Subject: Folding engine stand for trade workshops

We supply engine rebuilders and need a wheeled stand that holds an engine by its gearbox end while it is stripped and rebuilt. We expect to sell about 3,000 a year. Price matters a good deal: this is a cheap to middling trade tool.

The heaviest engine weighs 900 kg, with its centre of gravity up to 230 mm ahead of the gearbox face. The stand must carry it without tipping, and one and a half times that load without yielding. Gearbox patterns vary. The widest pair of holes is 375 mm apart, and on large engines the upper and lower rows are at least 200 mm apart. Customers use M10, M12, 3/8 and 7/16 inch bolts, 89 mm long, and want at least 12 mm of thread in the block. The crankshaft flange stands 15 mm proud and must stay free to turn.

The engine must turn right round and lock at every quarter turn, even when it sits 40 mm off balance. One person should turn a balanced 300 kg engine with no more than 200 N in each hand. The crankshaft should lie 650 to 850 mm above the floor.

In use the stand may take up 1,200 mm by 700 mm of floor. Empty, it must fold without tools, roll away, and fit a bay 600 mm deep and 1,100 mm high. Two people lift it into a van, so keep it under 50 kg. It lives in unheated workshops among oil and coolant, and is rolled over concrete with the engine on it.

We weld tube and plate. We have one small lathe and no foundry, and we won't pay for casting patterns.

---

## What a 900 kg engine does to the stand

I design for 8.9 kN. The arms and their tubes take 70 mm between head plate and block, so the load hangs 300 mm ahead of the plate and 370 mm ahead of the post's axis. That is 8.9 × 0.37 = 3.3 kN m on the post. An engine 40 mm off balance puts 8,900 × 0.04 = 356 N m on the lock.

## Main choices

| Choice | Taken | Alternative | Why it loses |
|---|---|---|---|
| Base | two legs, splayed 6° | one central leg | With a 700 mm rear track, only about 100 mm of base is left each side of the load, 770 mm up: it tips at 7.5°. Two legs give about 210 mm and 15°. |
| Post | braced to the rear of the base | free-standing | Its 70 mm wide foot would need a 3.3 / 0.07 = 47 kN couple. |
| Turning | greased tube in tube, drop-in pin; worm gear still to be added | plain handle, as drawn | Cheaper, as the gears must be bought in, but too hard to turn with heavy engines, and it cannot hold one that is off balance. |
| Engine fit | four arms, sliding and swinging | drilled plate | One plate fits one pattern. |
| Storage | legs hinge up | lift-off legs | Two loose 827 mm tubes to stow and lose. |

## Base and folding legs

The load lies 283 mm ahead of the cradle casters, of the 559 mm between them and the leg casters. Each of these four therefore takes about 2.2 kN on an even floor. A fifth caster stands under the rear crossbar.

Each leg is 50 × 50 × 4 tube, held between two cheeks by 12 mm pins 180 mm apart. If the cradle casters hang over a dip, a leg caster takes 3.2 kN. The leg then bends at 3.2 kN × 568 mm / 9,770 mm³ = about 185 MPa. With only one of them over a dip and the rear caster clear of the floor, one leg takes (4.5 + 4.4 × 205 / 264) / 2 = 4.0 kN and sees about 230, still below 355.

To fold, the front pin comes out and the leg swings to 95°, past its balance, where its tail meets the edge of the cradle floor. The front pin then goes into a third hole in the cheeks and blocks the leg's fall. In use the leg is 2 mm clear of the floor plate, so the pins alone place it.

## Post and braces

The braces meet the post 467 mm above the crossmember and pull it back with 7.1 kN, or 8.5 kN along each strap. They also press it down with 15 kN. The post is 50 × 60 × 6 tube. Just below the brace bolt it sees 3.3 kN m / 16,650 mm³ plus 21 MPa of compression, about 220 MPa, or 330 at proof load. A 4 mm wall would reach about 430.

The straps' lower bends lie 6.5 mm off the line between their bolts. At proof load they see 12,750 N × 6.5 mm / 210 mm³ plus 61 MPa of tension, about 455 MPa, and some 515 on the inside of the curve. S355 would yield there, so the braces are S700MC; they are bolted on and need no welding.

## Turning head and its lock

The spindle is 55 × 10 tube in a 76.1 × 10 sleeve, with 1.1 mm of play. At the sleeve's front bearing it sees 8,900 × 328 / 13,655 = 214 MPa. At the index holes 214 × 70 / 112 = 134 MPa is left, but about three times that at their edges. The sleeve points 3° up. I estimate play and sag at 2.8° under full load, still to be tested, so a turning head should creep home against the sleeve and keep its index holes under the pin. If they reach 3°, the saddle must tilt further.

The 12 mm lock pin crosses both walls: 356 / 0.055 = 6.5 kN on each shear plane, 57 MPa. Two crossed holes in the spindle give four positions.

With a 300 kg engine the two bearings carry 20.2 kN between them. At a friction of 0.12 that is 67 N m, or 175 N in each hand at the very ends of a 380 mm handle, and about 220 N with the hands 40 mm in. The handle is clamped 1 mm behind the sleeve and keeps the head in.

## Reaching the gearbox holes

Each M14 bolt slides 52 mm in its slot and each arm reaches 100 mm, so the upper tubes span 378 mm and the lower ones 379. Only friction under the tightened nuts holds this setting; its grip at full load is to be tested. A level arm bears 2,225 N × 100 mm = 223 N m, for which the bolts' grade and tightening torque must first be worked out. An upper arm is pulled with 8,900 × 230 / 200 / 2 = 5.1 kN. A 25 × 35 bar on edge has 2,040 mm³ left at its bolt hole, so the pull gives 251 MPa; a 25 mm square bar would see 491. The plate is 20 mm thick; I estimate 230 MPa away from its slot ends, to be tested. At proof load that makes 345, all that S355 has at 20 mm, so the whole plate needs a stronger steel.

## Pieces, materials and processes

All made pieces are S355 steel, except the pins and the braces.

| Piece | Process | What it asks of the shape |
|---|---|---|
| Crossbar, stubs, crossmember, legs | saw, drill in jigs | stock tube, plane cuts |
| Post | saw, hole-saw the saddle, drill | saddle 76.5 mm for the 76.1 mm sleeve |
| Sleeve | saw, face and recess, drill | bore used as drawn; short lathe time |
| Spindle | saw, drill in an indexing jig, tap | outside used as drawn |
| Cheeks, 12,000 a year | punch and crop from strip | strip of the cheek's own width |
| Head plate, foot plate, caster pad, cradle floors | laser; pad and floors tapped | flat outlines |
| Braces, S700MC | cut from strip, bend | 12 mm inside radius on 6 mm |
| Arms, arm tubes, handle | saw; arms drilled | stock bar and tube |
| Leg and lock pins, 23MnB4 | cold head, drill, zinc plate | small head, tapered tip |

Welded groups, legs, braces and handle are powder coated, with threads and running faces masked.

Bought parts are five swivel casters with 63 mm iron wheels, pull rings, hairpin clips, bolts, nuts and washers.

## Order of assembly

1. Weld and coat the base, post, head and arms.
2. Screw on the casters; pin and clip the legs.
3. Bolt the post to the crossmember, then fit the braces. Draw the frame's lock nuts only snug, because they bear on hollow tube.
4. Grease the spindle and slide the head in; add lock pin, handle and handle screw.
5. Bolt on the arms.

## Check against the brief

| Target | Verdict |
|---|---|
| 900 kg without tipping | Met: the load lies about 255 mm inside the leg wheels at their worst swivel, and sideways 210 − 40 = about 170 mm inside when off balance. The edges of the cheeks' third holes and the spindle's index holes yield locally, as do the slot ends with the arms spread wide. |
| 1.5 times without yielding | Missed: slot ends, the spindle's weld toe and index holes, arm holes and third holes yield locally. I expect under 0.2 mm of lasting sink at the engine, to be tested. The pieces named need a stronger steel than S355, its grade to be worked out; it costs more to buy and weld |
| Holes 375 mm apart | Met for one row at a time: 378 mm with the upper arms, 379 with the lower. With rows 200 mm apart, the other row can then be only about 270 mm wide |
| Engine bolts, 12 mm of thread | Met: 13 mm bores take all four sizes; 16 mm of thread with a 3 mm washer |
| Flange 15 mm proud | Met: clamp bolts end 17.5 mm short of the block |
| Full turn, quarter-turn locks | Locks met, also 40 mm off balance: 57 MPa in the pin, where even mild steel yields in shear only at about 135. Full turn met only with a balanced engine, and with the handle centred, so that it passes the braces |
| 200 N in each hand | Probably missed: 175 N at the handle's very ends, but about 220 N with the hands 40 mm in; to be tested |
| Crankshaft height | Open: met only if the crankshaft of the balanced engine lies within 90 mm of the head's axis, which is about 755 mm up unladen. Please confirm this for your engines |
| 1,200 × 700 mm | Met as drawn: 1,060 long; 590 wide, 670 with casters and handle at their widest. Open with the new casters: on the legs their wheels and brakes may reach only 86 mm from the swivel axes, against 54 mm now |
| Folded bay | Met as drawn: about 510 deep, 960 high. Open with the new casters: under the base their wheels may reach only (600 − 394) / 2 = 103 mm from the swivel axes |
| Folding without tools | Met only if the handle was left centred; otherwise its screw needs a spanner. The worm gear's crank must come off by hand |
| Under 50 kg | Met as drawn, 44 kg; open with the worm gear, the new casters and their seats |
| Rolling, loaded on concrete or folded | To be tested |
| Cold, oil and coolant | Painted or zinc plated, with running faces only greased; to be tested |
| Price | Not costed; to be worked out with the changes below |

Trade-offs, of which I accept only the last two:

- **Casters.** Their 300 kg rating is unconfirmed, and one and a half times the load puts about 340 kg on each of four. A dip under the cradles puts 320 kg on each leg caster, and a full load nearer than 150 mm to the block's face overloads the cradle casters. The wheels are small and have no brakes. With one cradle caster over a dip and the rear one clear of the floor, the other cradle caster takes 900 × (559 − 283) / 559 = 444 kg, or about 525 with the stand's own weight and the worst swivel. With the load 150 mm from the block's face and 40 mm off balance towards that caster, the 444 kg becomes 573, so please tell me how near a full load can lie. All five must be rated for at least 550 kg, or more if your answer asks it, on wider seats if their plates outgrow the 50 mm tubes; the two on the legs need brakes, and taller casters need a post shorter by as much.
- **Heavy engines.** A balanced 900 kg engine needs about 530 N in each hand, even at the handle's ends, and only hands and friction restrain it once the pin is drawn. An off-balance engine must go back on the hoist and be centred first. For this, and for the full turn and hand force missed above, a bought, self-locking worm gear must replace the handle and keep the head in. It must turn 356 + 200 × 0.2 / 0.12 = 690 N m, since cold or spent grease can raise the friction from 0.12 to 0.2; its price and its share of the 6 kg left are to be worked out.
- **Reach.** An SAE No. 3 housing is too wide for the arms.
- **Folded legs.** The third hole lies close to the hinge, so a pinned leg can still be pulled a few degrees forward. Push the folded stand by its post.

The model that follows still has the plain handle, the 300 kg casters and S355 steel in the pieces that yield. Please hold its release until the worm gear and the new casters are in, as people could be hurt without them. The stronger steel holds it up too, because you asked for no yielding.

design.py (build123d, millimetres) builds the pieces and their assembly, and ends with product, the parts list, where each made piece names the folder of its shop programs. Its other words: bodies: what moves as one, the first standing still; joins: how the copies of a body hold; joints: a tree, each at 0 in the pose drawn; flexible: thin and springy; stops: copies that meet at the end of a range; rolls: how it runs on the floor; order: each copy with the way it comes from, and how far; show: about six seconds of the product at work; along: threaded on before the wire is fixed; in_place: wound, tied or threaded where it sits; carries: the load of its use; yearly: how many are made in a year; spec: the ratings, loads, sizes and flows of such a product; turn: leaves its place by turning.

FILE: design.py
"""Folding engine stand, 900 kg: welded base, two pinned legs, braced post, indexing head with four arms."""
from math import cos, radians, sin, tan

from build123d import *


# Sections: width, height, wall, corner radius
TUBE = 50
CROSSBAR_TUBE = (TUBE, TUBE, 2.5, 5)
BASE_TUBE = (TUBE, TUBE, 4, 6)
MEMBER_TUBE = (70, TUBE, 4, 6)
POST_TUBE = (TUBE, 60, 6, 9)
ARM_W, ARM_H, ARM_R = 25, 35, 1
STRIP, PLATE = 6, 8
CORNER = 3  # radius of cut corners

# Base and legs; *_AT runs along a leg from the crossbar's front face
CLEARANCE = 90  # floor to the underside of the tubes
BASE_Z = CLEARANCE + TUBE / 2
CROSSBAR_L = 560
STUB_X, STUB_L, SPLAY = 166, 128, 6
BRACE_AT, CHEEK_AT, HINGE_AT, PIN_AT, MOUTH_AT, TIP_AT = 48, 85, 185, 365, 418, 980
LEG_TAIL, FOLD = 32, 95  # a raised leg leans back past centre, until its tail meets the cradle floor
FLARE = 0.4  # the cheeks open toward the mouth, so that the leg swings freely between them
FLOOR_T = 6  # flush with the cheeks' lower edge and clear of the leg, which its two pins alone place
FLOOR_AT = HINGE_AT + TUBE / 2 * sin(radians(FOLD)) - LEG_TAIL * cos(radians(FOLD))
LEG_HOLE, PARK_UP = 12.5, 12.5  # for the pins; the third hole lies above the hinge, and touches the raised leg's underside
PARK = (((TUBE + LEG_HOLE) / 2 + PARK_UP * cos(radians(FOLD))) / sin(radians(FOLD)), PARK_UP)
PAD_L = 80
DRAIN = 8  # through foot plate and crossmember; it vents and drains post and crossmember

# Post and braces
POST_Y, AXIS_Z = -307, 749
TILT = 3  # the sleeve points up by more than the stand sags, so that a turning head creeps home
FOOT_L, FOOT_W, FOOT_BOLTS = 140, 72, 106
FOOT_Z = CLEARANCE + TUBE + PLATE
SADDLE, SADDLE_D = 32, 76.5  # top of the post below the head's axis, and the sleeve's seat in it
BRACE_Z, BRACE_W, BRACE_TAB, BRACE_END, BRACE_R = 607, 35, 26, 20, 12
SLEEVE_D, SLEEVE_BORE, SLEEVE_L, SLEEVE_FRONT = 76.1, 56.1, 120, 50  # 2 1/2 inch pipe; its front face lies ahead of the post's axis
RECESS_D, RECESS_L, LEAD_IN = 70, 7, 1  # clears the spindle's weld; the head plate bears on the rim round it

# Head; sizes on the plate count from its bore
HEAD_W, HEAD_H, HEAD_TOP = 220, 135, 60
HEAD_T = 20
HEAD_BORE, END_PLAY = 55.4, 0.5
SPINDLE_D, SPINDLE_WALL, SPINDLE_L, SPINDLE_SEAT = 55, 10, 160, 10
INDEX_AT, INDEX_HOLE, INDEXES = END_PLAY + SLEEVE_FRONT, 13, 4
HANDLE_D, HANDLE_WALL, HANDLE_L = 18, 4, 380
HANDLE_AT = SLEEVE_L + HANDLE_D / 2 + 3 * END_PLAY  # clamped close behind the sleeve, it keeps the head in
HANDLE_HOLE = HANDLE_D + 1
HANDLE_SHIFT, HANDLE_SKEW = 84, 7  # slid to one side; its holes stand askew to the plate
SLOT_W, SLOT_TRAVEL = 15, 52
SLOTS = [((-37, 38), 180), ((37, 38), 0), ((-47, -25), 215), ((47, -25), -35)]  # inner end, direction; set out until the washers clear the sleeve
ARM_POSES = [(27, -39), (42, -16), (SLOT_TRAVEL, -3), (48, -3)]  # along the slot, swing from plumb
ARM_REACH, ARM_HEEL, ARM_TOE = 100, 20, 15
SPACER_D, SPACER_BORE = 20, 13  # takes M10, M12, 3/8 and 7/16 inch engine bolts
SPACER_L = 35

# Pins
PIN_D, PIN_POINT, PIN_EDGE = 12, 2, 1
PIN_HEAD_D, PIN_HEAD_H, KNOB_D, KNOB_H = 18, 4, 11, 9
PIN_L, CLIP_AT = 80, 73
PIN_LIFT = 5  # a drawn pin stands this far clear of its hole
RING_HOLE, RING_D, RING_WIRE, RING_SWING = 3.5, 22, 1.6, 45
CLIP_HOLE, CLIP_WIRE, CLIP_BEND, CLIP_TILT, CLIP_PULL = 2.5, 2, 4, 130, 70
CLIP_POINTS = [(0, -14), (0, 36), (10, 36), (10, 24), (3.8, 6.2), (8.1, 0), (3.8, -6.2), (8.5, -14)]
RING_AT = PIN_HEAD_H + KNOB_H / 2

# Casters; those under the base are lower by the pad's thickness
CASTER_PLATE, CASTER_HOLES, CASTER_SHEET = (48, 72), (24, 54), 3
CASTER_INSET = 47  # swivel axis behind a leg's tip or a cradle's mouth
RACE_D, RACE_H, FORK_D, FORK_W, TRAIL = 40, 15, 46, 36, 21
WHEEL_D, WHEEL_W, AXLE_D, AXLE_HEAD = 63, 25, 10, 13
SWIVELS = [175, 155, 165, -12, 6]  # rear, cradles, legs

# Fasteners: thread, across flats, head, nut, washer bore, washer outside, washer thickness
M6, M8 = (6, 10, 4, 5.2, 6.4, 12, 0.5), (8, 13, 5.3)
M12, M14 = (12, 18, 7.5, 10.8, 13, 24, 2.5), (14, 21, 8.8, 12.8, 15, 28, 2.5)
M6_HOLE, M12_HOLE, WASHER, WAVE_WASHER = 7, 13, M12[6], M6[6]
BUTTON_D, BUTTON_H, BUTTON_KEY = 10.5, 3.3, 4  # ISO 7380 M6; a long hex key holds it from the leg's mouth while its nut is turned
FRAME_BOLT_L, ARM_BOLT_L, HANDLE_SCREW_L, CASTER_BOLT_L, BUTTON_L = 80, 75, 25, 10, 16

SIDES = (-1, 1)
FLIP, LEFT = Rot(180, 0, 0), Rot(0, -90, 0)
UP = (Align.CENTER, Align.CENTER, Align.MIN)
DOWN = (Align.CENTER, Align.CENTER, Align.MAX)
SLEEVE = Pos(0, POST_Y, AXIS_Z) * Rot(90 - TILT, 0, 0)  # z forward
HEAD = SLEEVE * Pos(0, 0, INDEX_AT)  # back of the head plate


def cradle(side, at=0, across=0, up=0):
    """A place on the line of one stub and leg, with -y toward the leg's tip."""
    return Pos(side * STUB_X, -TUBE / 2, BASE_Z) * Rot(0, 0, side * SPLAY) * Pos(across, -at, up)


def cheek_face(side, hand):
    """The rear end of a cheek's face toward the stub, with -y along the cheek."""
    return cradle(side, CHEEK_AT, hand * TUBE / 2) * Rot(0, 0, hand * FLARE)


def half_gap(at):
    """From a leg's centre line to a cheek."""
    return TUBE / 2 + (at - CHEEK_AT) * tan(radians(FLARE))


def member_length():
    """Between the inner cheeks, on the crossmember's centre line."""
    corner = (cheek_face(1, -1) * Pos(-STRIP, 0)).position
    return 2 * (corner.X + (corner.Y - POST_Y) * tan(radians(SPLAY - FLARE)))


def box_section(w, h, wall, r):
    with BuildSketch() as section:
        RectangleRounded(w, h, r)
        RectangleRounded(w - 2 * wall, h - 2 * wall, r - wall, mode=Mode.SUBTRACT)
    return section.sketch


def make_crossbar():
    """The tap of the caster pad runs out into the four holes."""
    with BuildPart() as part:
        with BuildSketch(Plane.YZ):
            add(box_section(*CROSSBAR_TUBE))
        extrude(amount=CROSSBAR_L / 2, both=True)
        with GridLocations(*CASTER_HOLES[::-1], 2, 2):
            Cylinder(M6_HOLE / 2, TUBE, align=DOWN, mode=Mode.SUBTRACT)
    return part.part


def make_stub():
    with BuildPart() as part:
        with BuildSketch(Plane.XZ.offset(STUB_L)):
            add(box_section(*BASE_TUBE))
        extrude(amount=-STUB_L - TUBE)
        split(bisect_by=Plane.XZ.rotated((0, 0, -SPLAY)))
        with Locations(Pos(0, -BRACE_AT) * LEFT):
            Hole(M12_HOLE / 2)
    return part.part


def make_crossmember():
    with BuildPart() as part:
        with BuildSketch(Plane.YZ):
            add(box_section(*MEMBER_TUBE))
        extrude(amount=member_length(), both=True)
        for side in SIDES:
            split(bisect_by=Plane((side * member_length() / 2, 0, 0), z_dir=Vector(-side, 0).rotate(Axis.Z, side * (SPLAY - FLARE))))
        with GridLocations(FOOT_BOLTS, 0, 2, 1):
            Hole(M12_HOLE / 2)
        Hole(DRAIN / 2)
    return part.part


def make_cheek():
    """x runs forward from the hinge."""
    with BuildPart() as part:
        with BuildSketch():
            with Locations((CHEEK_AT - HINGE_AT, TUBE / 2)):
                Rectangle(MOUTH_AT - CHEEK_AT, TUBE + PLATE, align=(Align.MIN, Align.MAX))
            with Locations((0, 0), PARK, (PIN_AT - HINGE_AT, 0)):
                Circle(LEG_HOLE / 2, mode=Mode.SUBTRACT)
        extrude(amount=STRIP)
    return part.part


def make_cradle_floor():
    """Tapped M6; the origin is on the caster's axis."""
    rear, mouth = MOUTH_AT - CASTER_INSET - FLOOR_AT, -CASTER_INSET
    with BuildPart() as part:
        with BuildSketch():
            Polygon((half_gap(MOUTH_AT), mouth), (half_gap(FLOOR_AT), rear), (-half_gap(FLOOR_AT), rear), (-half_gap(MOUTH_AT), mouth), align=None)
        extrude(amount=FLOOR_T)
        with GridLocations(*CASTER_HOLES, 2, 2):
            Hole(M6[0] / 2)
    return part.part


def make_caster_pad():
    """Tapped M6."""
    with BuildPart() as part:
        with BuildSketch():
            RectangleRounded(TUBE, PAD_L, CORNER)
        extrude(amount=PLATE)
        with GridLocations(*CASTER_HOLES, 2, 2):
            Hole(M6[0] / 2)
    return part.part


def make_leg():
    """The origin is on the hinge."""
    with BuildPart() as part:
        with BuildSketch(Plane.XZ.offset(-LEG_TAIL)):
            add(box_section(*BASE_TUBE))
        extrude(amount=LEG_TAIL + TIP_AT - HINGE_AT)
        with Locations(Rot(0, 90, 0), Pos(0, HINGE_AT - PIN_AT) * Rot(0, 90, 0)):
            Hole(LEG_HOLE / 2)
        with Locations((0, HINGE_AT - TIP_AT + CASTER_INSET, -TUBE / 2)), GridLocations(*CASTER_HOLES, 2, 2):
            Cylinder(M6_HOLE / 2, TUBE, mode=Mode.SUBTRACT)
    return part.part


def make_foot_plate():
    with BuildPart() as part:
        with BuildSketch():
            RectangleRounded(FOOT_L, FOOT_W, CORNER)
            with GridLocations(FOOT_BOLTS, 0, 2, 1):
                Circle(M12_HOLE / 2, mode=Mode.SUBTRACT)
            Circle(DRAIN / 2, mode=Mode.SUBTRACT)
        extrude(amount=PLATE)
    return part.part


def make_post():
    """The origin is on the head's axis."""
    with BuildPart() as part:
        with BuildSketch(Plane.XY.offset(FOOT_Z - AXIS_Z)):
            add(box_section(*POST_TUBE))
        extrude(amount=AXIS_Z - FOOT_Z - SADDLE)
        with Locations(Rot(90 - TILT, 0, 0)):
            Hole(SADDLE_D / 2)
        with Locations(Pos(0, 0, BRACE_Z - AXIS_Z) * LEFT):
            Hole(M12_HOLE / 2)
    return part.part


def make_sleeve():
    """The origin is on the post's axis."""
    with BuildPart() as part:
        with Locations((0, 0, SLEEVE_FRONT)):
            Cylinder(SLEEVE_D / 2, SLEEVE_L, align=DOWN)
            CounterBoreHole(SLEEVE_BORE / 2, RECESS_D / 2, RECESS_L)
        chamfer(part.faces().filter_by(Axis.Z).sort_by(Axis.Z)[1].inner_wires().edges(), LEAD_IN)
        with Locations(Rot(90, 0, 0)):
            Hole(INDEX_HOLE / 2)
    return part.part


def square_to(vector, other):
    return vector - other * vector.dot(other) / other.dot(other)


def brace_layout(side):
    """The middle plane of a brace, and in its coordinates the middle plane of each tab, centred on the bolt."""
    seats = [Pos(side * (TUBE + STRIP) / 2, POST_Y, BRACE_Z), cradle(side, BRACE_AT, -side * (TUBE + STRIP) / 2)]
    seats = [Plane(seat * Rot(0, side * 90, 0)) for seat in seats]
    seats = [Plane(origin=a.origin, x_dir=square_to(b.origin - a.origin, a.z_dir), z_dir=a.z_dir) for a, b in (seats, seats[::-1])]
    top, low = (seat.origin + seat.x_dir * BRACE_TAB for seat in seats)
    middle = Plane(origin=top, x_dir=low - top, z_dir=square_to(seats[0].z_dir + seats[1].z_dir, low - top))
    return middle, [Plane(middle.location.inverse() * seat.location) for seat in seats]


def brace_bend(tab):
    """The bend that leads to a tab: the plane where it starts (z outward), its axis and its angle."""
    z, radius = Vector(0, 0, 1), BRACE_R + STRIP / 2
    line, angle = z.cross(tab.z_dir).normalized(), z.get_angle(tab.z_dir)
    lift = 1 if tab.origin.Z > 0 else -1
    out = z.cross(line) * lift
    start = tab.origin + tab.x_dir * BRACE_TAB - out * radius * tan(radians(angle / 2))
    return Plane(start, z_dir=out), Axis(start + z * lift * radius, line), angle


def make_brace(side):
    """A straight strap; its bends are skewed because the stub is splayed and the post is not."""
    with BuildPart() as part:
        Box(2 * BRACE_Z, BRACE_W, STRIP)
        for tab in brace_layout(side)[1]:
            start, axis, angle = brace_bend(tab)
            split(bisect_by=start, keep=Keep.BOTTOM)
            root = part.faces().sort_by(Axis(start.origin, start.z_dir))[-1]
            revolve(root, axis, angle)
            extrude(root.rotate(axis, angle), 2 * BRACE_TAB, dir=-tab.x_dir)
            split(bisect_by=Plane(tab.origin - tab.x_dir * BRACE_END, z_dir=tab.x_dir))
            fillet(part.faces().sort_by(Axis(tab.origin, tab.x_dir))[0].edges().sort_by(SortBy.LENGTH)[:2], CORNER)
            with Locations(tab):
                Hole(M12_HOLE / 2)
    return part.part


def slot(end, direction, along):
    """A place in a slot of the head plate."""
    return Pos(Vector(end) + Vector(along, 0).rotate(Axis.Z, direction))


def make_head_plate():
    with BuildPart() as part:
        with BuildSketch():
            with Locations((0, HEAD_TOP - HEAD_H / 2)):
                RectangleRounded(HEAD_W, HEAD_H, CORNER)
            Circle(HEAD_BORE / 2, mode=Mode.SUBTRACT)
            for end, direction in SLOTS:
                with Locations(slot(end, direction, SLOT_TRAVEL / 2)):
                    SlotCenterToCenter(SLOT_TRAVEL, SLOT_W, rotation=direction, mode=Mode.SUBTRACT)
        extrude(amount=HEAD_T)
    return part.part


def make_spindle():
    """The origin is at the back of the head plate; the small hole is tapped M8 for the handle's clamp screw."""
    with BuildPart() as part:
        with Locations((0, 0, SPINDLE_SEAT)):
            Cylinder(SPINDLE_D / 2, SPINDLE_L, align=DOWN)
        Hole(SPINDLE_D / 2 - SPINDLE_WALL)
        with Locations((0, 0, -INDEX_AT)), PolarLocations(0, INDEXES // 2, 0, 180), Locations(LEFT):
            Hole(INDEX_HOLE / 2)
        with Locations(Pos(0, 0, -HANDLE_AT) * Rot(0, 0, -HANDLE_SKEW)):
            Cylinder(HANDLE_HOLE / 2, 2 * SPINDLE_D, rotation=(0, 90, 0), mode=Mode.SUBTRACT)
            Cylinder(M8[0] / 2, SPINDLE_D, rotation=(-90, 0, 0), align=UP, mode=Mode.SUBTRACT)
    return part.part


def make_handle():
    with BuildPart() as part:
        Cylinder(HANDLE_D / 2, HANDLE_L)
        Hole(HANDLE_D / 2 - HANDLE_WALL)
    return part.part


def make_arm():
    """The origin is on the clamp bolt, in the face that lies on the head plate."""
    with BuildPart() as part:
        with BuildSketch(Plane.XZ.offset(-ARM_HEEL)), Locations((0, ARM_H / 2)):
            RectangleRounded(ARM_W, ARM_H, ARM_R)
        extrude(amount=ARM_HEEL + ARM_REACH + ARM_TOE)
        Hole(SLOT_W / 2)
        with Locations((0, -ARM_REACH)):
            Hole(SPACER_BORE / 2)
    return part.part


def make_spacer():
    with BuildPart() as part:
        Cylinder(SPACER_D / 2, SPACER_L, align=UP)
        Hole(SPACER_BORE / 2)
    return part.part


def pin_section():
    """Half section of a headed pin: x is the radius, y runs up from under the head."""
    r, head, knob, top = PIN_D / 2, PIN_HEAD_D / 2, KNOB_D / 2, PIN_HEAD_H + KNOB_H
    with BuildSketch() as section:
        Polygon((0, -PIN_L), (r - PIN_POINT / 2, -PIN_L), (r, PIN_POINT - PIN_L), (r, 0), (head, 0),
                (head, PIN_HEAD_H), (knob, PIN_HEAD_H), (knob, top), (0, top), align=None)
        fillet([v for v in section.vertices() if v.X > 0 and v.Y >= 0 and v.X != r], PIN_EDGE)
        fillet([v for v in section.vertices() if (v.X, v.Y) == (r, 0)], PIN_EDGE / 2)
    return section.sketch


def make_lock_pin():
    with BuildPart() as part:
        with BuildSketch(Plane.XZ):
            add(pin_section())
        revolve(axis=Axis.Z)
        with Locations(Pos(0, 0, RING_AT) * Rot(90, 0, 0)):
            Hole(RING_HOLE / 2)
    return part.part


def make_leg_pin():
    with BuildPart() as part:
        add(make_lock_pin())
        with Locations(Pos(0, 0, -CLIP_AT) * Rot(0, 0, -CLIP_TILT) * Rot(0, 90, 0)):
            Hole(CLIP_HOLE / 2)
    return part.part


def make_pull_ring():
    """The origin is in the pin's cross hole."""
    with BuildPart() as part, Locations((RING_D / 2 - RING_HOLE / 5, 0)):
        Torus(RING_D / 2, RING_WIRE / 2)
    return part.part


def make_hairpin_clip():
    """The straight leg goes through the pin's cross hole, and the hump springs over the pin."""
    with BuildPart() as part:
        with BuildLine() as wire:
            FilletPolyline(*CLIP_POINTS, radius=CLIP_BEND)
        with BuildSketch(Plane(CLIP_POINTS[0], z_dir=(0, 1, 0))):
            Circle(CLIP_WIRE / 2)
        sweep(path=wire.line)
    return part.part


def make_caster_plate():
    """Top plate and ball race."""
    with BuildPart() as part:
        with BuildSketch():
            RectangleRounded(*CASTER_PLATE, 6)
            with GridLocations(*CASTER_HOLES, 2, 2):
                Circle(M6_HOLE / 2, mode=Mode.SUBTRACT)
        extrude(amount=-CASTER_SHEET)
        Cylinder(RACE_D / 2, RACE_H, align=DOWN)
    return part.part


def make_caster_fork(height):
    """The origin is on the floor under the swivel axis."""
    top, nose, axle = height - RACE_H, TRAIL + AXLE_D, WHEEL_D / 2
    with BuildPart() as part:
        with BuildSketch(Plane.XY.offset(top)):
            Circle(FORK_D / 2)
            Rectangle(FORK_W, nose + FORK_D, align=(Align.CENTER, Align.MAX))
        extrude(amount=-top)
        offset(amount=-CASTER_SHEET, openings=part.faces().sort_by(Axis.Z)[0], kind=Kind.INTERSECTION)
        with BuildSketch(Plane.YZ) as side:
            Polygon((FORK_D / 2, top), (-nose, top), (-nose, axle - 2 * AXLE_D), (FORK_D / 2, top - 12), align=None)
            fillet(side.vertices().sort_by(Axis.Y)[0], AXLE_D - 1)
        extrude(amount=FORK_D, both=True, mode=Mode.INTERSECT)
        with BuildSketch(Plane.YZ), Locations((-TRAIL, axle)):
            Circle(AXLE_D / 2)
        extrude(amount=FORK_W / 2, both=True)
        for face in SIDES:
            with BuildSketch(Plane.YZ.offset(face * FORK_W / 2)), Locations((-TRAIL, axle)):
                Circle(AXLE_HEAD / 2)
            extrude(amount=face * CASTER_SHEET)
            fillet(part.faces(Select.LAST).filter_by(Axis.X).sort_by(Axis.X)[::face][-1].edges(), 2)
    return part.part


def make_caster_wheel():
    """Iron wheel with a hub, a web with six holes and a rim."""
    with BuildPart() as part:
        Cylinder(WHEEL_D / 2, WHEEL_W)
        fillet(part.edges().filter_by(GeomType.CIRCLE), 3)
        with BuildSketch(Plane.XY.offset(WHEEL_W / 2), Plane.YX.offset(WHEEL_W / 2)):
            Circle(WHEEL_D / 2 - 6)
        extrude(amount=-8, mode=Mode.SUBTRACT)
        Cylinder(AXLE_D + 1, FORK_W - 2 * CASTER_SHEET - 1)
        Hole(AXLE_D / 2 + 0.1)
        with PolarLocations(0.3 * WHEEL_D, 6):
            Hole(4.5)
    return part.part


def hexagon(flats, height):
    with BuildPart() as part:
        Cylinder(flats / 2 / cos(radians(30)) + 0.1, height, align=UP)
        chamfer(part.edges().filter_by(GeomType.CIRCLE), flats / 14)
        with BuildSketch():
            RegularPolygon(flats / 2, 6, major_radius=False)
        extrude(amount=height, mode=Mode.INTERSECT)
    return part.part


def make_bolt(size, length):
    with BuildPart() as part:
        add(hexagon(size[1], size[2]))
        Cylinder(size[0] / 2, length, align=DOWN)
    return part.part


def make_nut(size):
    with BuildPart() as part:
        add(hexagon(size[1], size[3]))
        Hole(size[0] / 2)
    return part.part


def make_lock_nut(size):
    """With the collar that holds its nylon ring."""
    with BuildPart() as part:
        add(make_nut(size))
        Cylinder(0.47 * size[1], size[3] + 0.3 * size[0], align=UP)
        chamfer(part.edges().sort_by(Axis.Z)[-1], size[0] / 12)
        Hole(size[0] / 2)
    return part.part


def make_washer(size):
    with BuildPart() as part:
        Cylinder(size[5] / 2, size[6], align=UP)
        Hole(size[4] / 2)
    return part.part


def make_button_screw():
    with BuildPart() as part:
        with BuildSketch(Plane.XZ):
            with BuildLine():
                Polyline((0, BUTTON_H), (0, 0), (BUTTON_D / 2, 0))
                TangentArc((0, BUTTON_H), (BUTTON_D / 2, 0), tangent=(1, 0))
            make_face()
        revolve(axis=Axis.Z)
        with BuildSketch(Plane.XY.offset(BUTTON_H)):
            RegularPolygon(BUTTON_KEY / 2, 6, major_radius=False)
        extrude(amount=-2.5, mode=Mode.SUBTRACT)
        Cylinder(M6[0] / 2, BUTTON_L, align=DOWN)
    return part.part

# Places; a bolt's or pin's z points from the work to its head
CASTERS = [Rot(0, 0, 90)] + [cradle(side, at - CASTER_INSET, 0, -BASE_Z) for at in (MOUTH_AT, TIP_AT) for side in SIDES]
FORKS = [Location(place.position, (0, 0, swivel)) for place, swivel in zip(CASTERS, SWIVELS)]
WHEELS = [place * Pos(0, -TRAIL, WHEEL_D / 2) * LEFT for place in FORKS]
CASTER_BOLTS = [place * hole for place in CASTERS for hole in GridLocations(*CASTER_HOLES, 2, 2)]
# The frame bolts work in shear; their lock nuts are drawn only snug, as they bear on hollow sections
FRAME_BOLTS = [  # place under the head, grip, and the washer's depth in it: on a tube's bare wall, where there is one
    *[(Pos(side * FOOT_BOLTS / 2, POST_Y, FOOT_Z), PLATE + TUBE + WASHER, PLATE + TUBE) for side in SIDES],
    *[(cradle(side, BRACE_AT, side * (TUBE / 2 + WASHER)) * Rot(0, side * 90, 0), WASHER + TUBE + STRIP, 0) for side in SIDES],
    (Pos(-TUBE / 2 - STRIP - WASHER, POST_Y, BRACE_Z) * LEFT, WASHER + TUBE + 2 * STRIP, 0)]
PIN_FLOAT = {at: CLIP_AT - CLIP_WIRE / 2 - 2 * (half_gap(at + PIN_HEAD_D / 2) + STRIP) for at in (HINGE_AT, PIN_AT)}

LEG_PINS = [cradle(side, at, -half_gap(at + PIN_HEAD_D / 2) - STRIP - (PIN_FLOAT[at] if side < 0 else 0)) * LEFT
            for side in SIDES for at in PIN_FLOAT]  # the left pins stand out until their clips bear
CLIPS = [place * Rot(0, 0, -90 - CLIP_TILT) * Pos((CLIP_HOLE - CLIP_WIRE) / 2, 0, -CLIP_AT) for place in LEG_PINS]
LOCK_PIN = SLEEVE * Rot(-90, 0, 0) * Pos(0, 0, SLEEVE_D / 2)
HANDLE_SEAT = HEAD * Pos(0, 0, -HANDLE_AT) * Rot(0, 0, -HANDLE_SKEW) * Pos(0, (HANDLE_D - HANDLE_HOLE) / 2)  # pressed against its holes
HANDLE = HANDLE_SEAT * Pos(HANDLE_SHIFT, 0) * Rot(0, 90, 0)
HANDLE_SCREW = HANDLE_SEAT * Rot(-90, 0, 0) * Pos(0, 0, HANDLE_D / 2 + HANDLE_SCREW_L)
ARMS = [HEAD * slot(*where, along) * Pos(0, 0, HEAD_T) * Rot(0, 0, swing) for where, (along, swing) in zip(SLOTS, ARM_POSES)]

if __name__ == "__main__":
    stub, cheek, floor, leg, arm, spacer = make_stub(), make_cheek(), make_cradle_floor(), make_leg(), make_arm(), make_spacer()
    pin, ring, clip, plate, wheel = make_leg_pin(), make_pull_ring(), make_hairpin_clip(), make_caster_plate(), make_caster_wheel()
    base_fork, leg_fork = make_caster_fork(CLEARANCE - PLATE), make_caster_fork(CLEARANCE)
    frame_bolt, frame_washer, frame_nut = make_bolt(M12, FRAME_BOLT_L), make_washer(M12), make_lock_nut(M12)
    arm_bolt, arm_washer, arm_nut = make_bolt(M14, ARM_BOLT_L), make_washer(M14), make_nut(M14)
    caster_bolt, wave_washer, button_screw, caster_nut = make_bolt(M6, CASTER_BOLT_L), make_washer(M6), make_button_screw(), make_lock_nut(M6)
    assembly = Compound(children=[
        Pos(0, 0, BASE_Z) * make_crossbar(),  # Crossbar-1
        *[cradle(side) * Rot(0, 90 - 90 * side, 0) * stub for side in SIDES],  # Stub
        *[cheek_face(side, hand) * Pos(max(hand, 0) * STRIP, CHEEK_AT - HINGE_AT) * LEFT * Rot(0, 0, -90) * cheek for side in SIDES for hand in SIDES],  # Cheek
        *[place * Pos(0, 0, CLEARANCE - PLATE) * floor for place in CASTERS[1:3]],  # Cradle floor
        Pos(0, POST_Y, BASE_Z) * make_crossmember(),  # Crossmember-1
        CASTERS[0] * Pos(0, 0, CLEARANCE - PLATE) * make_caster_pad(),  # Caster pad-1
        *[cradle(side, HINGE_AT) * leg for side in SIDES],  # Leg
        Pos(0, POST_Y, FOOT_Z - PLATE) * make_foot_plate(),  # Foot plate-1
        Pos(0, POST_Y, AXIS_Z) * make_post(),  # Post-1
        SLEEVE * make_sleeve(),  # Sleeve-1
        brace_layout(-1)[0].location * make_brace(-1),  # Left brace-1
        brace_layout(1)[0].location * make_brace(1),  # Right brace-1
        HEAD * make_head_plate(),  # Head plate-1
        HEAD * make_spindle(),  # Spindle-1
        HANDLE * make_handle(),  # Handle-1
        HANDLE_SCREW * make_bolt(M8, HANDLE_SCREW_L),  # Handle screw-1
        *[place * arm for place in ARMS],  # Arm
        *[place * Pos(0, -ARM_REACH, ARM_H) * spacer for place in ARMS],  # Spacer
        *[place * pin for place in LEG_PINS],  # Leg pin
        LOCK_PIN * make_lock_pin(),  # Lock pin-1
        *[place * Pos(0, 0, RING_AT) * Rot(0, RING_SWING + 180, 0) * ring for place in LEG_PINS + [LOCK_PIN]],  # Pull ring
        *[place * clip for place in CLIPS],  # Hairpin clip
        *[place * frame_bolt for place, _, _ in FRAME_BOLTS],  # Frame bolt
        *[place * Pos(0, 0, -depth - WASHER) * frame_washer for place, _, depth in FRAME_BOLTS],  # Frame washer
        *[place * Pos(0, 0, -grip) * FLIP * frame_nut for place, grip, _ in FRAME_BOLTS],  # Frame nut
        *[place * Pos(0, 0, -HEAD_T - WASHER) * FLIP * arm_bolt for place in ARMS],  # Arm bolt
        *[place * Pos(0, 0, z) * arm_washer for place in ARMS for z in (-HEAD_T - WASHER, ARM_H)],  # Arm washer
        *[place * Pos(0, 0, ARM_H + WASHER) * arm_nut for place in ARMS],  # Arm nut
        *[place * Pos(0, 0, CLEARANCE - PLATE) * plate for place in CASTERS[:3]],  # Base caster plate
        *[place * base_fork for place in FORKS[:3]],  # Base caster fork
        *[place * wheel for place in WHEELS[:3]],  # Base caster wheel
        *[place * Pos(0, 0, CLEARANCE) * plate for place in CASTERS[3:]],  # Leg caster plate
        *[place * leg_fork for place in FORKS[3:]],  # Leg caster fork
        *[place * wheel for place in WHEELS[3:]],  # Leg caster wheel
        *[place * Pos(0, 0, CLEARANCE - PLATE - CASTER_SHEET) * FLIP * wave_washer for place in CASTER_BOLTS[:12]],  # Wave washer
        *[place * Pos(0, 0, CLEARANCE - PLATE - CASTER_SHEET - WAVE_WASHER) * FLIP * caster_bolt for place in CASTER_BOLTS[:12]],  # Caster bolt
        *[place * Pos(0, 0, CLEARANCE + BASE_TUBE[2]) * button_screw for place in CASTER_BOLTS[12:]],  # Button screw
        *[place * Pos(0, 0, CLEARANCE - CASTER_SHEET) * FLIP * caster_nut for place in CASTER_BOLTS[12:]],  # Caster nut
    ])

RED, BLACK, ZINC = "#d8281c paint", "black paint", "zinc steel"
STEEL, BRACE_STEEL, PIN_STEEL = "structural steel S355", "structural steel S700MC", "bolt steel 23MnB4"
BASE_CASTER, LEG_CASTER = (f"swivel castor, {WHEEL_D} mm iron wheel, {h} mm high, 300 kg" for h in (CLEARANCE - PLATE, CLEARANCE))
CASTER_NAMES = [("Base", 1), ("Base", 2), ("Base", 3), ("Leg", 1), ("Leg", 2)]
RATED = 8900
OVERHANG, OFF_CENTRE = 300, 40  # an engine's centre of gravity: ahead of the head plate, and off the axis while the head is pinned
ENGINE_ROWS = 200  # between the upper and the lower bolts of a large engine, at the least
ARM_PULL = RATED * (OVERHANG - ARM_H - SPACER_L) / ENGINE_ROWS / 2  # on each upper arm; the lower ones are pushed
SWINGS = [[-320.6, 2.9], [-317.9, 2.3], [-161.2, 147.2], [-149.8, 158.9]]  # to the neighbour as it stands; with that moved, an arm swings all round
SPREAD = {"swing 1": -91, "swing 2": -214}  # upper arms up and out
SLACK = {f"nut {n}": 180 for n in (1, 2, 3, 4)}
CENTRED = {"handle": -HANDLE_SHIFT}  # so the handle passes the braces
UNLOCKED = {"lock": PIN_L + PIN_LIFT}
STOWED = CENTRED | UNLOCKED | {"turn": 90}  # upright, the handle lets the legs rise
UNCLIPPED = {"clip 1": CLIP_PULL, "clip 2": CLIP_PULL}
UNPINNED = {"pin 1": PIN_L + PIN_LIFT, "pin 2": PIN_L + PIN_LIFT}
ABOVE, BELOW, FRONT = [0, 0, 1], [0, 0, -1], [0, -1, 0]


def made(finish, material, *names):
    return {name: {"folder": name.lower().replace(" ", "_"), "material": material, "finish": finish} for name in names}


def copies(name, *numbers):
    return [f"{name}-{n}" for n in numbers]


def caster(i, piece):
    return "{} caster {piece}-{}".format(*CASTER_NAMES[i], piece=piece)


def way(place, sign=1):
    return list(Plane(place).z_dir * sign)


def joint(name, kind, on, moves, place, **more):
    return {"name": name, "type": kind, "on": on, "moves": moves, "at": list(place.position), "axis": way(place), **more}


def put(names, come_from, travel=100):
    return {"put": names, "from": come_from, "travel": travel}


def arm_joints(n):
    place, (along, _), clamp = ARMS[n - 1], ARM_POSES[n - 1], [f"Arm-{n}", "Head plate-1"]
    track = HEAD * slot(*SLOTS[n - 1], along) * Rot(0, 0, SLOTS[n - 1][1]) * Rot(0, 90, 0)
    return [joint(f"slot {n}", "slide", "head", f"bolt {n}", track, range=[-along, SLOT_TRAVEL - along], after=SLACK | SPREAD, holds_by=clamp),
            joint(f"swing {n}", "hinge", f"bolt {n}", f"arm {n}", place, range=SWINGS[n - 1], after=SLACK | (SPREAD if n > 2 else {}), holds_by=clamp),
            joint(f"nut {n}", "screw", f"bolt {n}", f"nut {n}", place, range=[0, 3600], pitch=2, comes_out=True)]


def leg_joints(n):
    """The rear pin stays in as the hinge and floats between its head and its clip; the front pin comes out."""
    front, play, unclipped = 2 * n, PIN_FLOAT[HINGE_AT], {f"clip {n}": CLIP_PULL}
    return [joint(f"hinge pin {n}", "slide", "frame", f"hinge pin {n}", LEG_PINS[front - 2], range=[-play, 0] if n == 1 else [0, play]),
            joint(f"pin {n}", "slide", "frame", f"pin {n}", LEG_PINS[front - 1], range=[0, PIN_L + PIN_LIFT], comes_out=True, after=unclipped),
            joint(f"clip {n}", "slide", f"pin {n}", f"clip {n}", CLIPS[front - 1] * Rot(-90, 0, 0), range=[0, CLIP_PULL], comes_out=True,
                  holds_by=[f"Hairpin clip-{front}", f"Leg pin-{front}"]),
            joint(f"fold {n}", "hinge", "frame", f"leg {n}", cradle(SIDES[n - 1], HINGE_AT) * LEFT, range=[0, FOLD],
                  after=STOWED | unclipped | {f"pin {n}": PIN_L + PIN_LIFT}, holds_by=[f"Leg pin-{front}", f"Leg-{n}"])]


def caster_steps(i):
    first = 4 * (i % 3) + 1
    four, aside = range(first, first + 4), {"aside": {caster(i, piece): [0, 0, -60] for piece in ("fork", "wheel")}}
    unit = put([caster(i, piece) for piece in ("plate", "fork", "wheel")], BELOW)
    if i < 3:
        return [unit, *[put(copies(name, *four), BELOW, BUTTON_L) | aside for name in ("Wave washer", "Caster bolt")]]
    return [{"put": copies("Button screw", *four), "path": [[0, 0, BUTTON_L + 1], list(Plane(CASTERS[i]).y_dir * -100)]}, unit,
            put(copies("Caster nut", *four), BELOW, BUTTON_L) | aside]


def bolt_steps(n):
    place, _, depth = FRAME_BOLTS[n - 1]
    washer, bolt = put([f"Frame washer-{n}"], way(place, -1 if depth else 1), 25), put([f"Frame bolt-{n}"], way(place), 90)
    return [*([bolt, washer] if depth else [washer, bolt]), put([f"Frame nut-{n}"], way(place, -1), 25)]


def arm_load(n):
    """A quarter of the engine's weight, and this arm's share of its moment."""
    force = Vector(way(HEAD, 1 if n < 3 else -1)) * ARM_PULL + Vector(BELOW) * RATED / 4
    return {"on": f"Spacer-{n}", "newtons": force.length, "way": list(force.normalized()),
            "at": list((ARMS[n - 1] * Pos(0, -ARM_REACH, ARM_H + SPACER_L)).position)}


product = {
    "name": "Folding engine stand",
    "yearly": 3000,
    "pieces": {
        **made(RED, STEEL, "Crossbar", "Stub", "Cheek", "Cradle floor", "Crossmember", "Caster pad", "Leg", "Foot plate", "Post", "Sleeve",
               "Handle"),
        **made(RED, BRACE_STEEL, "Left brace", "Right brace"),
        **made(BLACK, STEEL, "Head plate", "Spindle", "Arm", "Spacer"),
        **made(ZINC, PIN_STEEL, "Leg pin", "Lock pin"),
        "Pull ring": {"bought": f"split ring {RING_D} x {RING_WIRE}", "material": "spring steel", "finish": ZINC},
        "Hairpin clip": {"bought": f"hairpin clip {CLIP_WIRE} for a {PIN_D} mm pin", "material": "spring steel", "finish": ZINC, "flexible": True},
        **{name: {"bought": standard, "finish": ZINC} for name, standard in {
            "Frame bolt": f"ISO4017 M12x{FRAME_BOLT_L}", "Frame washer": "ISO7089 M12", "Frame nut": "ISO7040 M12",
            "Arm bolt": f"ISO4017 M14x{ARM_BOLT_L}", "Arm washer": "ISO7089 M14", "Arm nut": "ISO4032 M14",
            "Caster bolt": f"ISO4017 M6x{CASTER_BOLT_L}", "Wave washer": "DIN137 M6", "Button screw": f"ISO7380 M6x{BUTTON_L}",
            "Caster nut": "ISO7040 M6", "Handle screw": f"ISO4017 M8x{HANDLE_SCREW_L}"}.items()},
        **{f"{where} caster {piece}": {"bought": unit, "material": material, "finish": finish}
           for where, unit in (("Base", BASE_CASTER), ("Leg", LEG_CASTER))
           for piece, material, finish in (("plate", "steel DC01", ZINC), ("fork", "steel DC01", ZINC), ("wheel", "cast iron", BLACK))},
    },
    "bodies": {
        "frame": ["Crossbar-1"],
        "head": ["Head plate-1", "Spindle-1"], "handle": ["Handle-1"], "handle screw": ["Handle screw-1"],
        "lock pin": ["Lock pin-1", "Pull ring-5"],
        **{f"{body} {n}": names for n in (1, 2) for body, names in {
            "leg": [f"Leg-{n}", f"Leg caster plate-{n}", *[f"{name}-{4 * n - k}" for name in ("Button screw", "Caster nut") for k in range(4)]],
            "hinge pin": [f"{piece}-{2 * n - 1}" for piece in ("Leg pin", "Pull ring", "Hairpin clip")],
            "pin": [f"Leg pin-{2 * n}", f"Pull ring-{2 * n}"], "clip": [f"Hairpin clip-{2 * n}"]}.items()},
        **{f"{body} {n}": names for n in (1, 2, 3, 4) for body, names in {
            "bolt": [f"Arm bolt-{n}", *copies("Arm washer", 2 * n - 1, 2 * n)], "nut": [f"Arm nut-{n}"],
            "arm": [f"Arm-{n}", f"Spacer-{n}"]}.items()},
        **{f"{piece} {i + 1}": [caster(i, piece)] for i in range(5) for piece in ("fork", "wheel")},
    },
    "joins": [  # MIG welds, drawn without their beads
        *[[a, b, "weld"] for a, b in [
            ("Stub-1", "Crossbar-1"), ("Stub-2", "Crossbar-1"), ("Caster pad-1", "Crossbar-1"), ("Crossmember-1", "Cheek-2"), ("Crossmember-1", "Cheek-3"),
            *[(f"Cheek-{n}", f"{other}-{(n + 1) // 2}") for n in (1, 2, 3, 4) for other in ("Stub", "Cradle floor")],
            ("Sleeve-1", "Post-1"),  # leg 8, all round
            ("Spindle-1", "Head plate-1"),  # in a jig that locates the index holes; leg 8 in the bore and 6 behind the plate
            ("Post-1", "Foot plate-1"), *[(f"Spacer-{n}", f"Arm-{n}") for n in (1, 2, 3, 4)]]],
        *[[f"Pull ring-{n}", f"Leg pin-{n}", "linked"] for n in (1, 2, 3, 4)], ["Pull ring-5", "Lock pin-1", "linked"],
        *[[f"Hairpin clip-{n}", f"Leg pin-{n}", "snap"] for n in (1, 3)],
    ],
    "joints": [
        joint("turn", "hinge", "frame", "head", HEAD, after=CENTRED | UNLOCKED, holds_by=["Lock pin-1", "Spindle-1"]),
        joint("lock", "slide", "frame", "lock pin", LOCK_PIN, range=[0, PIN_L + PIN_LIFT], comes_out=True),
        joint("handle", "slide", "head", "handle", HANDLE, range=[-(HANDLE_L + SPINDLE_D) / 2 - HANDLE_SHIFT, (HANDLE_L - SPINDLE_D) / 2 - HANDLE_SHIFT],
              comes_out=True, after={"handle screw": 360}, holds_by=["Handle screw-1", "Handle-1"]),
        joint("handle screw", "screw", "head", "handle screw", HANDLE_SCREW, range=[0, 5760], pitch=1.25, comes_out=True),
        *[j for n in (1, 2, 3, 4) for j in arm_joints(n)], *leg_joints(1), *leg_joints(2),
        *[joint(f"swivel {i + 1}", "hinge", "frame" if i < 3 else f"leg {i - 2}", f"fork {i + 1}", FORKS[i]) for i in range(5)],
        *[joint(f"wheel {i + 1}", "hinge", f"fork {i + 1}", f"wheel {i + 1}", WHEELS[i]) for i in range(5)],
    ],
    "stops": [
        *[{"joint": f"fold {n}", "at": FOLD, "between": [f"Leg-{n}", f"Cradle floor-{n}"]} for n in (1, 2)],  # a lowered leg stands on its caster
        *[{"joint": f"slot {n}", "at": at, "between": [f"Arm bolt-{n}", "Head plate-1"]}
          for n, (along, _) in enumerate(ARM_POSES, 1) for at in (-along, SLOT_TRAVEL - along)],
    ],
    "rolls": {"along": FRONT, "wheels": [[f"wheel {i + 1}", caster(i, "wheel")] for i in range(5)]},
    "order": [
        {"put": ["Crossbar-1"]}, put(["Caster pad-1"], BELOW), put(copies("Stub", 1, 2), FRONT), put(copies("Cheek", 1, 2, 3, 4), ABOVE),
        put(copies("Cradle floor", 1, 2), BELOW), put(["Crossmember-1"], ABOVE),
        {"group": "post", "steps": [{"put": ["Foot plate-1"]}, put(["Post-1"], ABOVE), put(["Sleeve-1"], ABOVE)]},
        {"group": "head", "steps": [{"put": ["Head plate-1"]}, put(["Spindle-1"], way(HEAD, -1))]},
        *[{"group": f"arm {n}", "steps": [{"put": [f"Arm-{n}"]}, put([f"Spacer-{n}"], way(HEAD))]} for n in (1, 2, 3, 4)],
        *[{"group": f"pin {n}", "steps": [{"put": [pin]}, {"put": [f"Pull ring-{n}"], "in_place": "opened"}]}
          for n, pin in enumerate(copies("Leg pin", 1, 2, 3, 4) + ["Lock pin-1"], 1)],
        *[step for i in range(3) for step in caster_steps(i)],
        *[{"group": f"leg {n}", "steps": [{"put": [f"Leg-{n}"]}, *caster_steps(n + 2)]} for n in (1, 2)],
        put(["@leg 1"], ABOVE, 200), put(["@leg 2"], ABOVE, 200),
        *[put([f"@pin {n}"], way(place), 90) for n, place in enumerate(LEG_PINS, 1)],
        *[put([f"Hairpin clip-{n}"], list(Plane(place).y_dir), 30) for n, place in enumerate(CLIPS, 1)],
        put(["@post"], ABOVE), *bolt_steps(1), *bolt_steps(2),
        {"put": ["Left brace-1", "Right brace-1"], "path": [[0, 0, 60], [0, 400, 0]]},
        *bolt_steps(5), *bolt_steps(3), *bolt_steps(4),
        put(["@head"], way(HEAD), SPINDLE_L), put(["@pin 5"], way(LOCK_PIN), 90),
        put(["Handle-1"], way(HANDLE), 200), put(["Handle screw-1"], way(HANDLE_SCREW), HANDLE_SCREW_L),
        put(copies("Arm washer", 1, 3, 5, 7), way(HEAD, -1), 10), put(copies("Arm bolt", 1, 2, 3, 4), way(HEAD, -1), ARM_BOLT_L),
        *[put([f"@arm {n}"], way(HEAD), ARM_BOLT_L) for n in (1, 2, 3, 4)],
        put(copies("Arm washer", 2, 4, 6, 8), way(HEAD), 30), put(copies("Arm nut", 1, 2, 3, 4), way(HEAD), 30),
    ],
    "show": [
        {"move": {"roll": 200, "handle screw": 360} | SLACK, "seconds": 0.7},
        {"move": SPREAD | CENTRED, "seconds": 0.9},
        {"move": {"slot 1": 15, "slot 3": -25, "slot 4": -21, "swing 3": -42, "swing 4": 48}, "seconds": 0.5},
        {"move": dict.fromkeys([*SLACK, "handle screw"], 0), "seconds": 0.2},
        {"move": UNLOCKED, "seconds": 0.3},
        {"move": {"turn": 270}, "seconds": 1.7},
        {"move": {"lock": 0} | UNCLIPPED, "seconds": 0.4},
        {"move": UNPINNED, "seconds": 0.4},
        {"move": {"fold 1": FOLD, "fold 2": FOLD}, "seconds": 1.2},
    ],
    "carries": [{"on": copies("Spacer", 1, 2, 3, 4), "newtons": RATED}],
    "spec": {"size": [590, 1060, 815], "grams": 44000, "loads": [
        {"on": "Head plate-1", "newtons": RATED, "way": BELOW, "at": list((HEAD * Pos(0, 0, HEAD_T + OVERHANG)).position)},
        {"joint": "turn", "newton_metres": RATED * OFF_CENTRE / 1000},
        *[arm_load(n) for n in (1, 2, 3, 4)]]},  # the same engine as on the plate, as the arms bear it
}
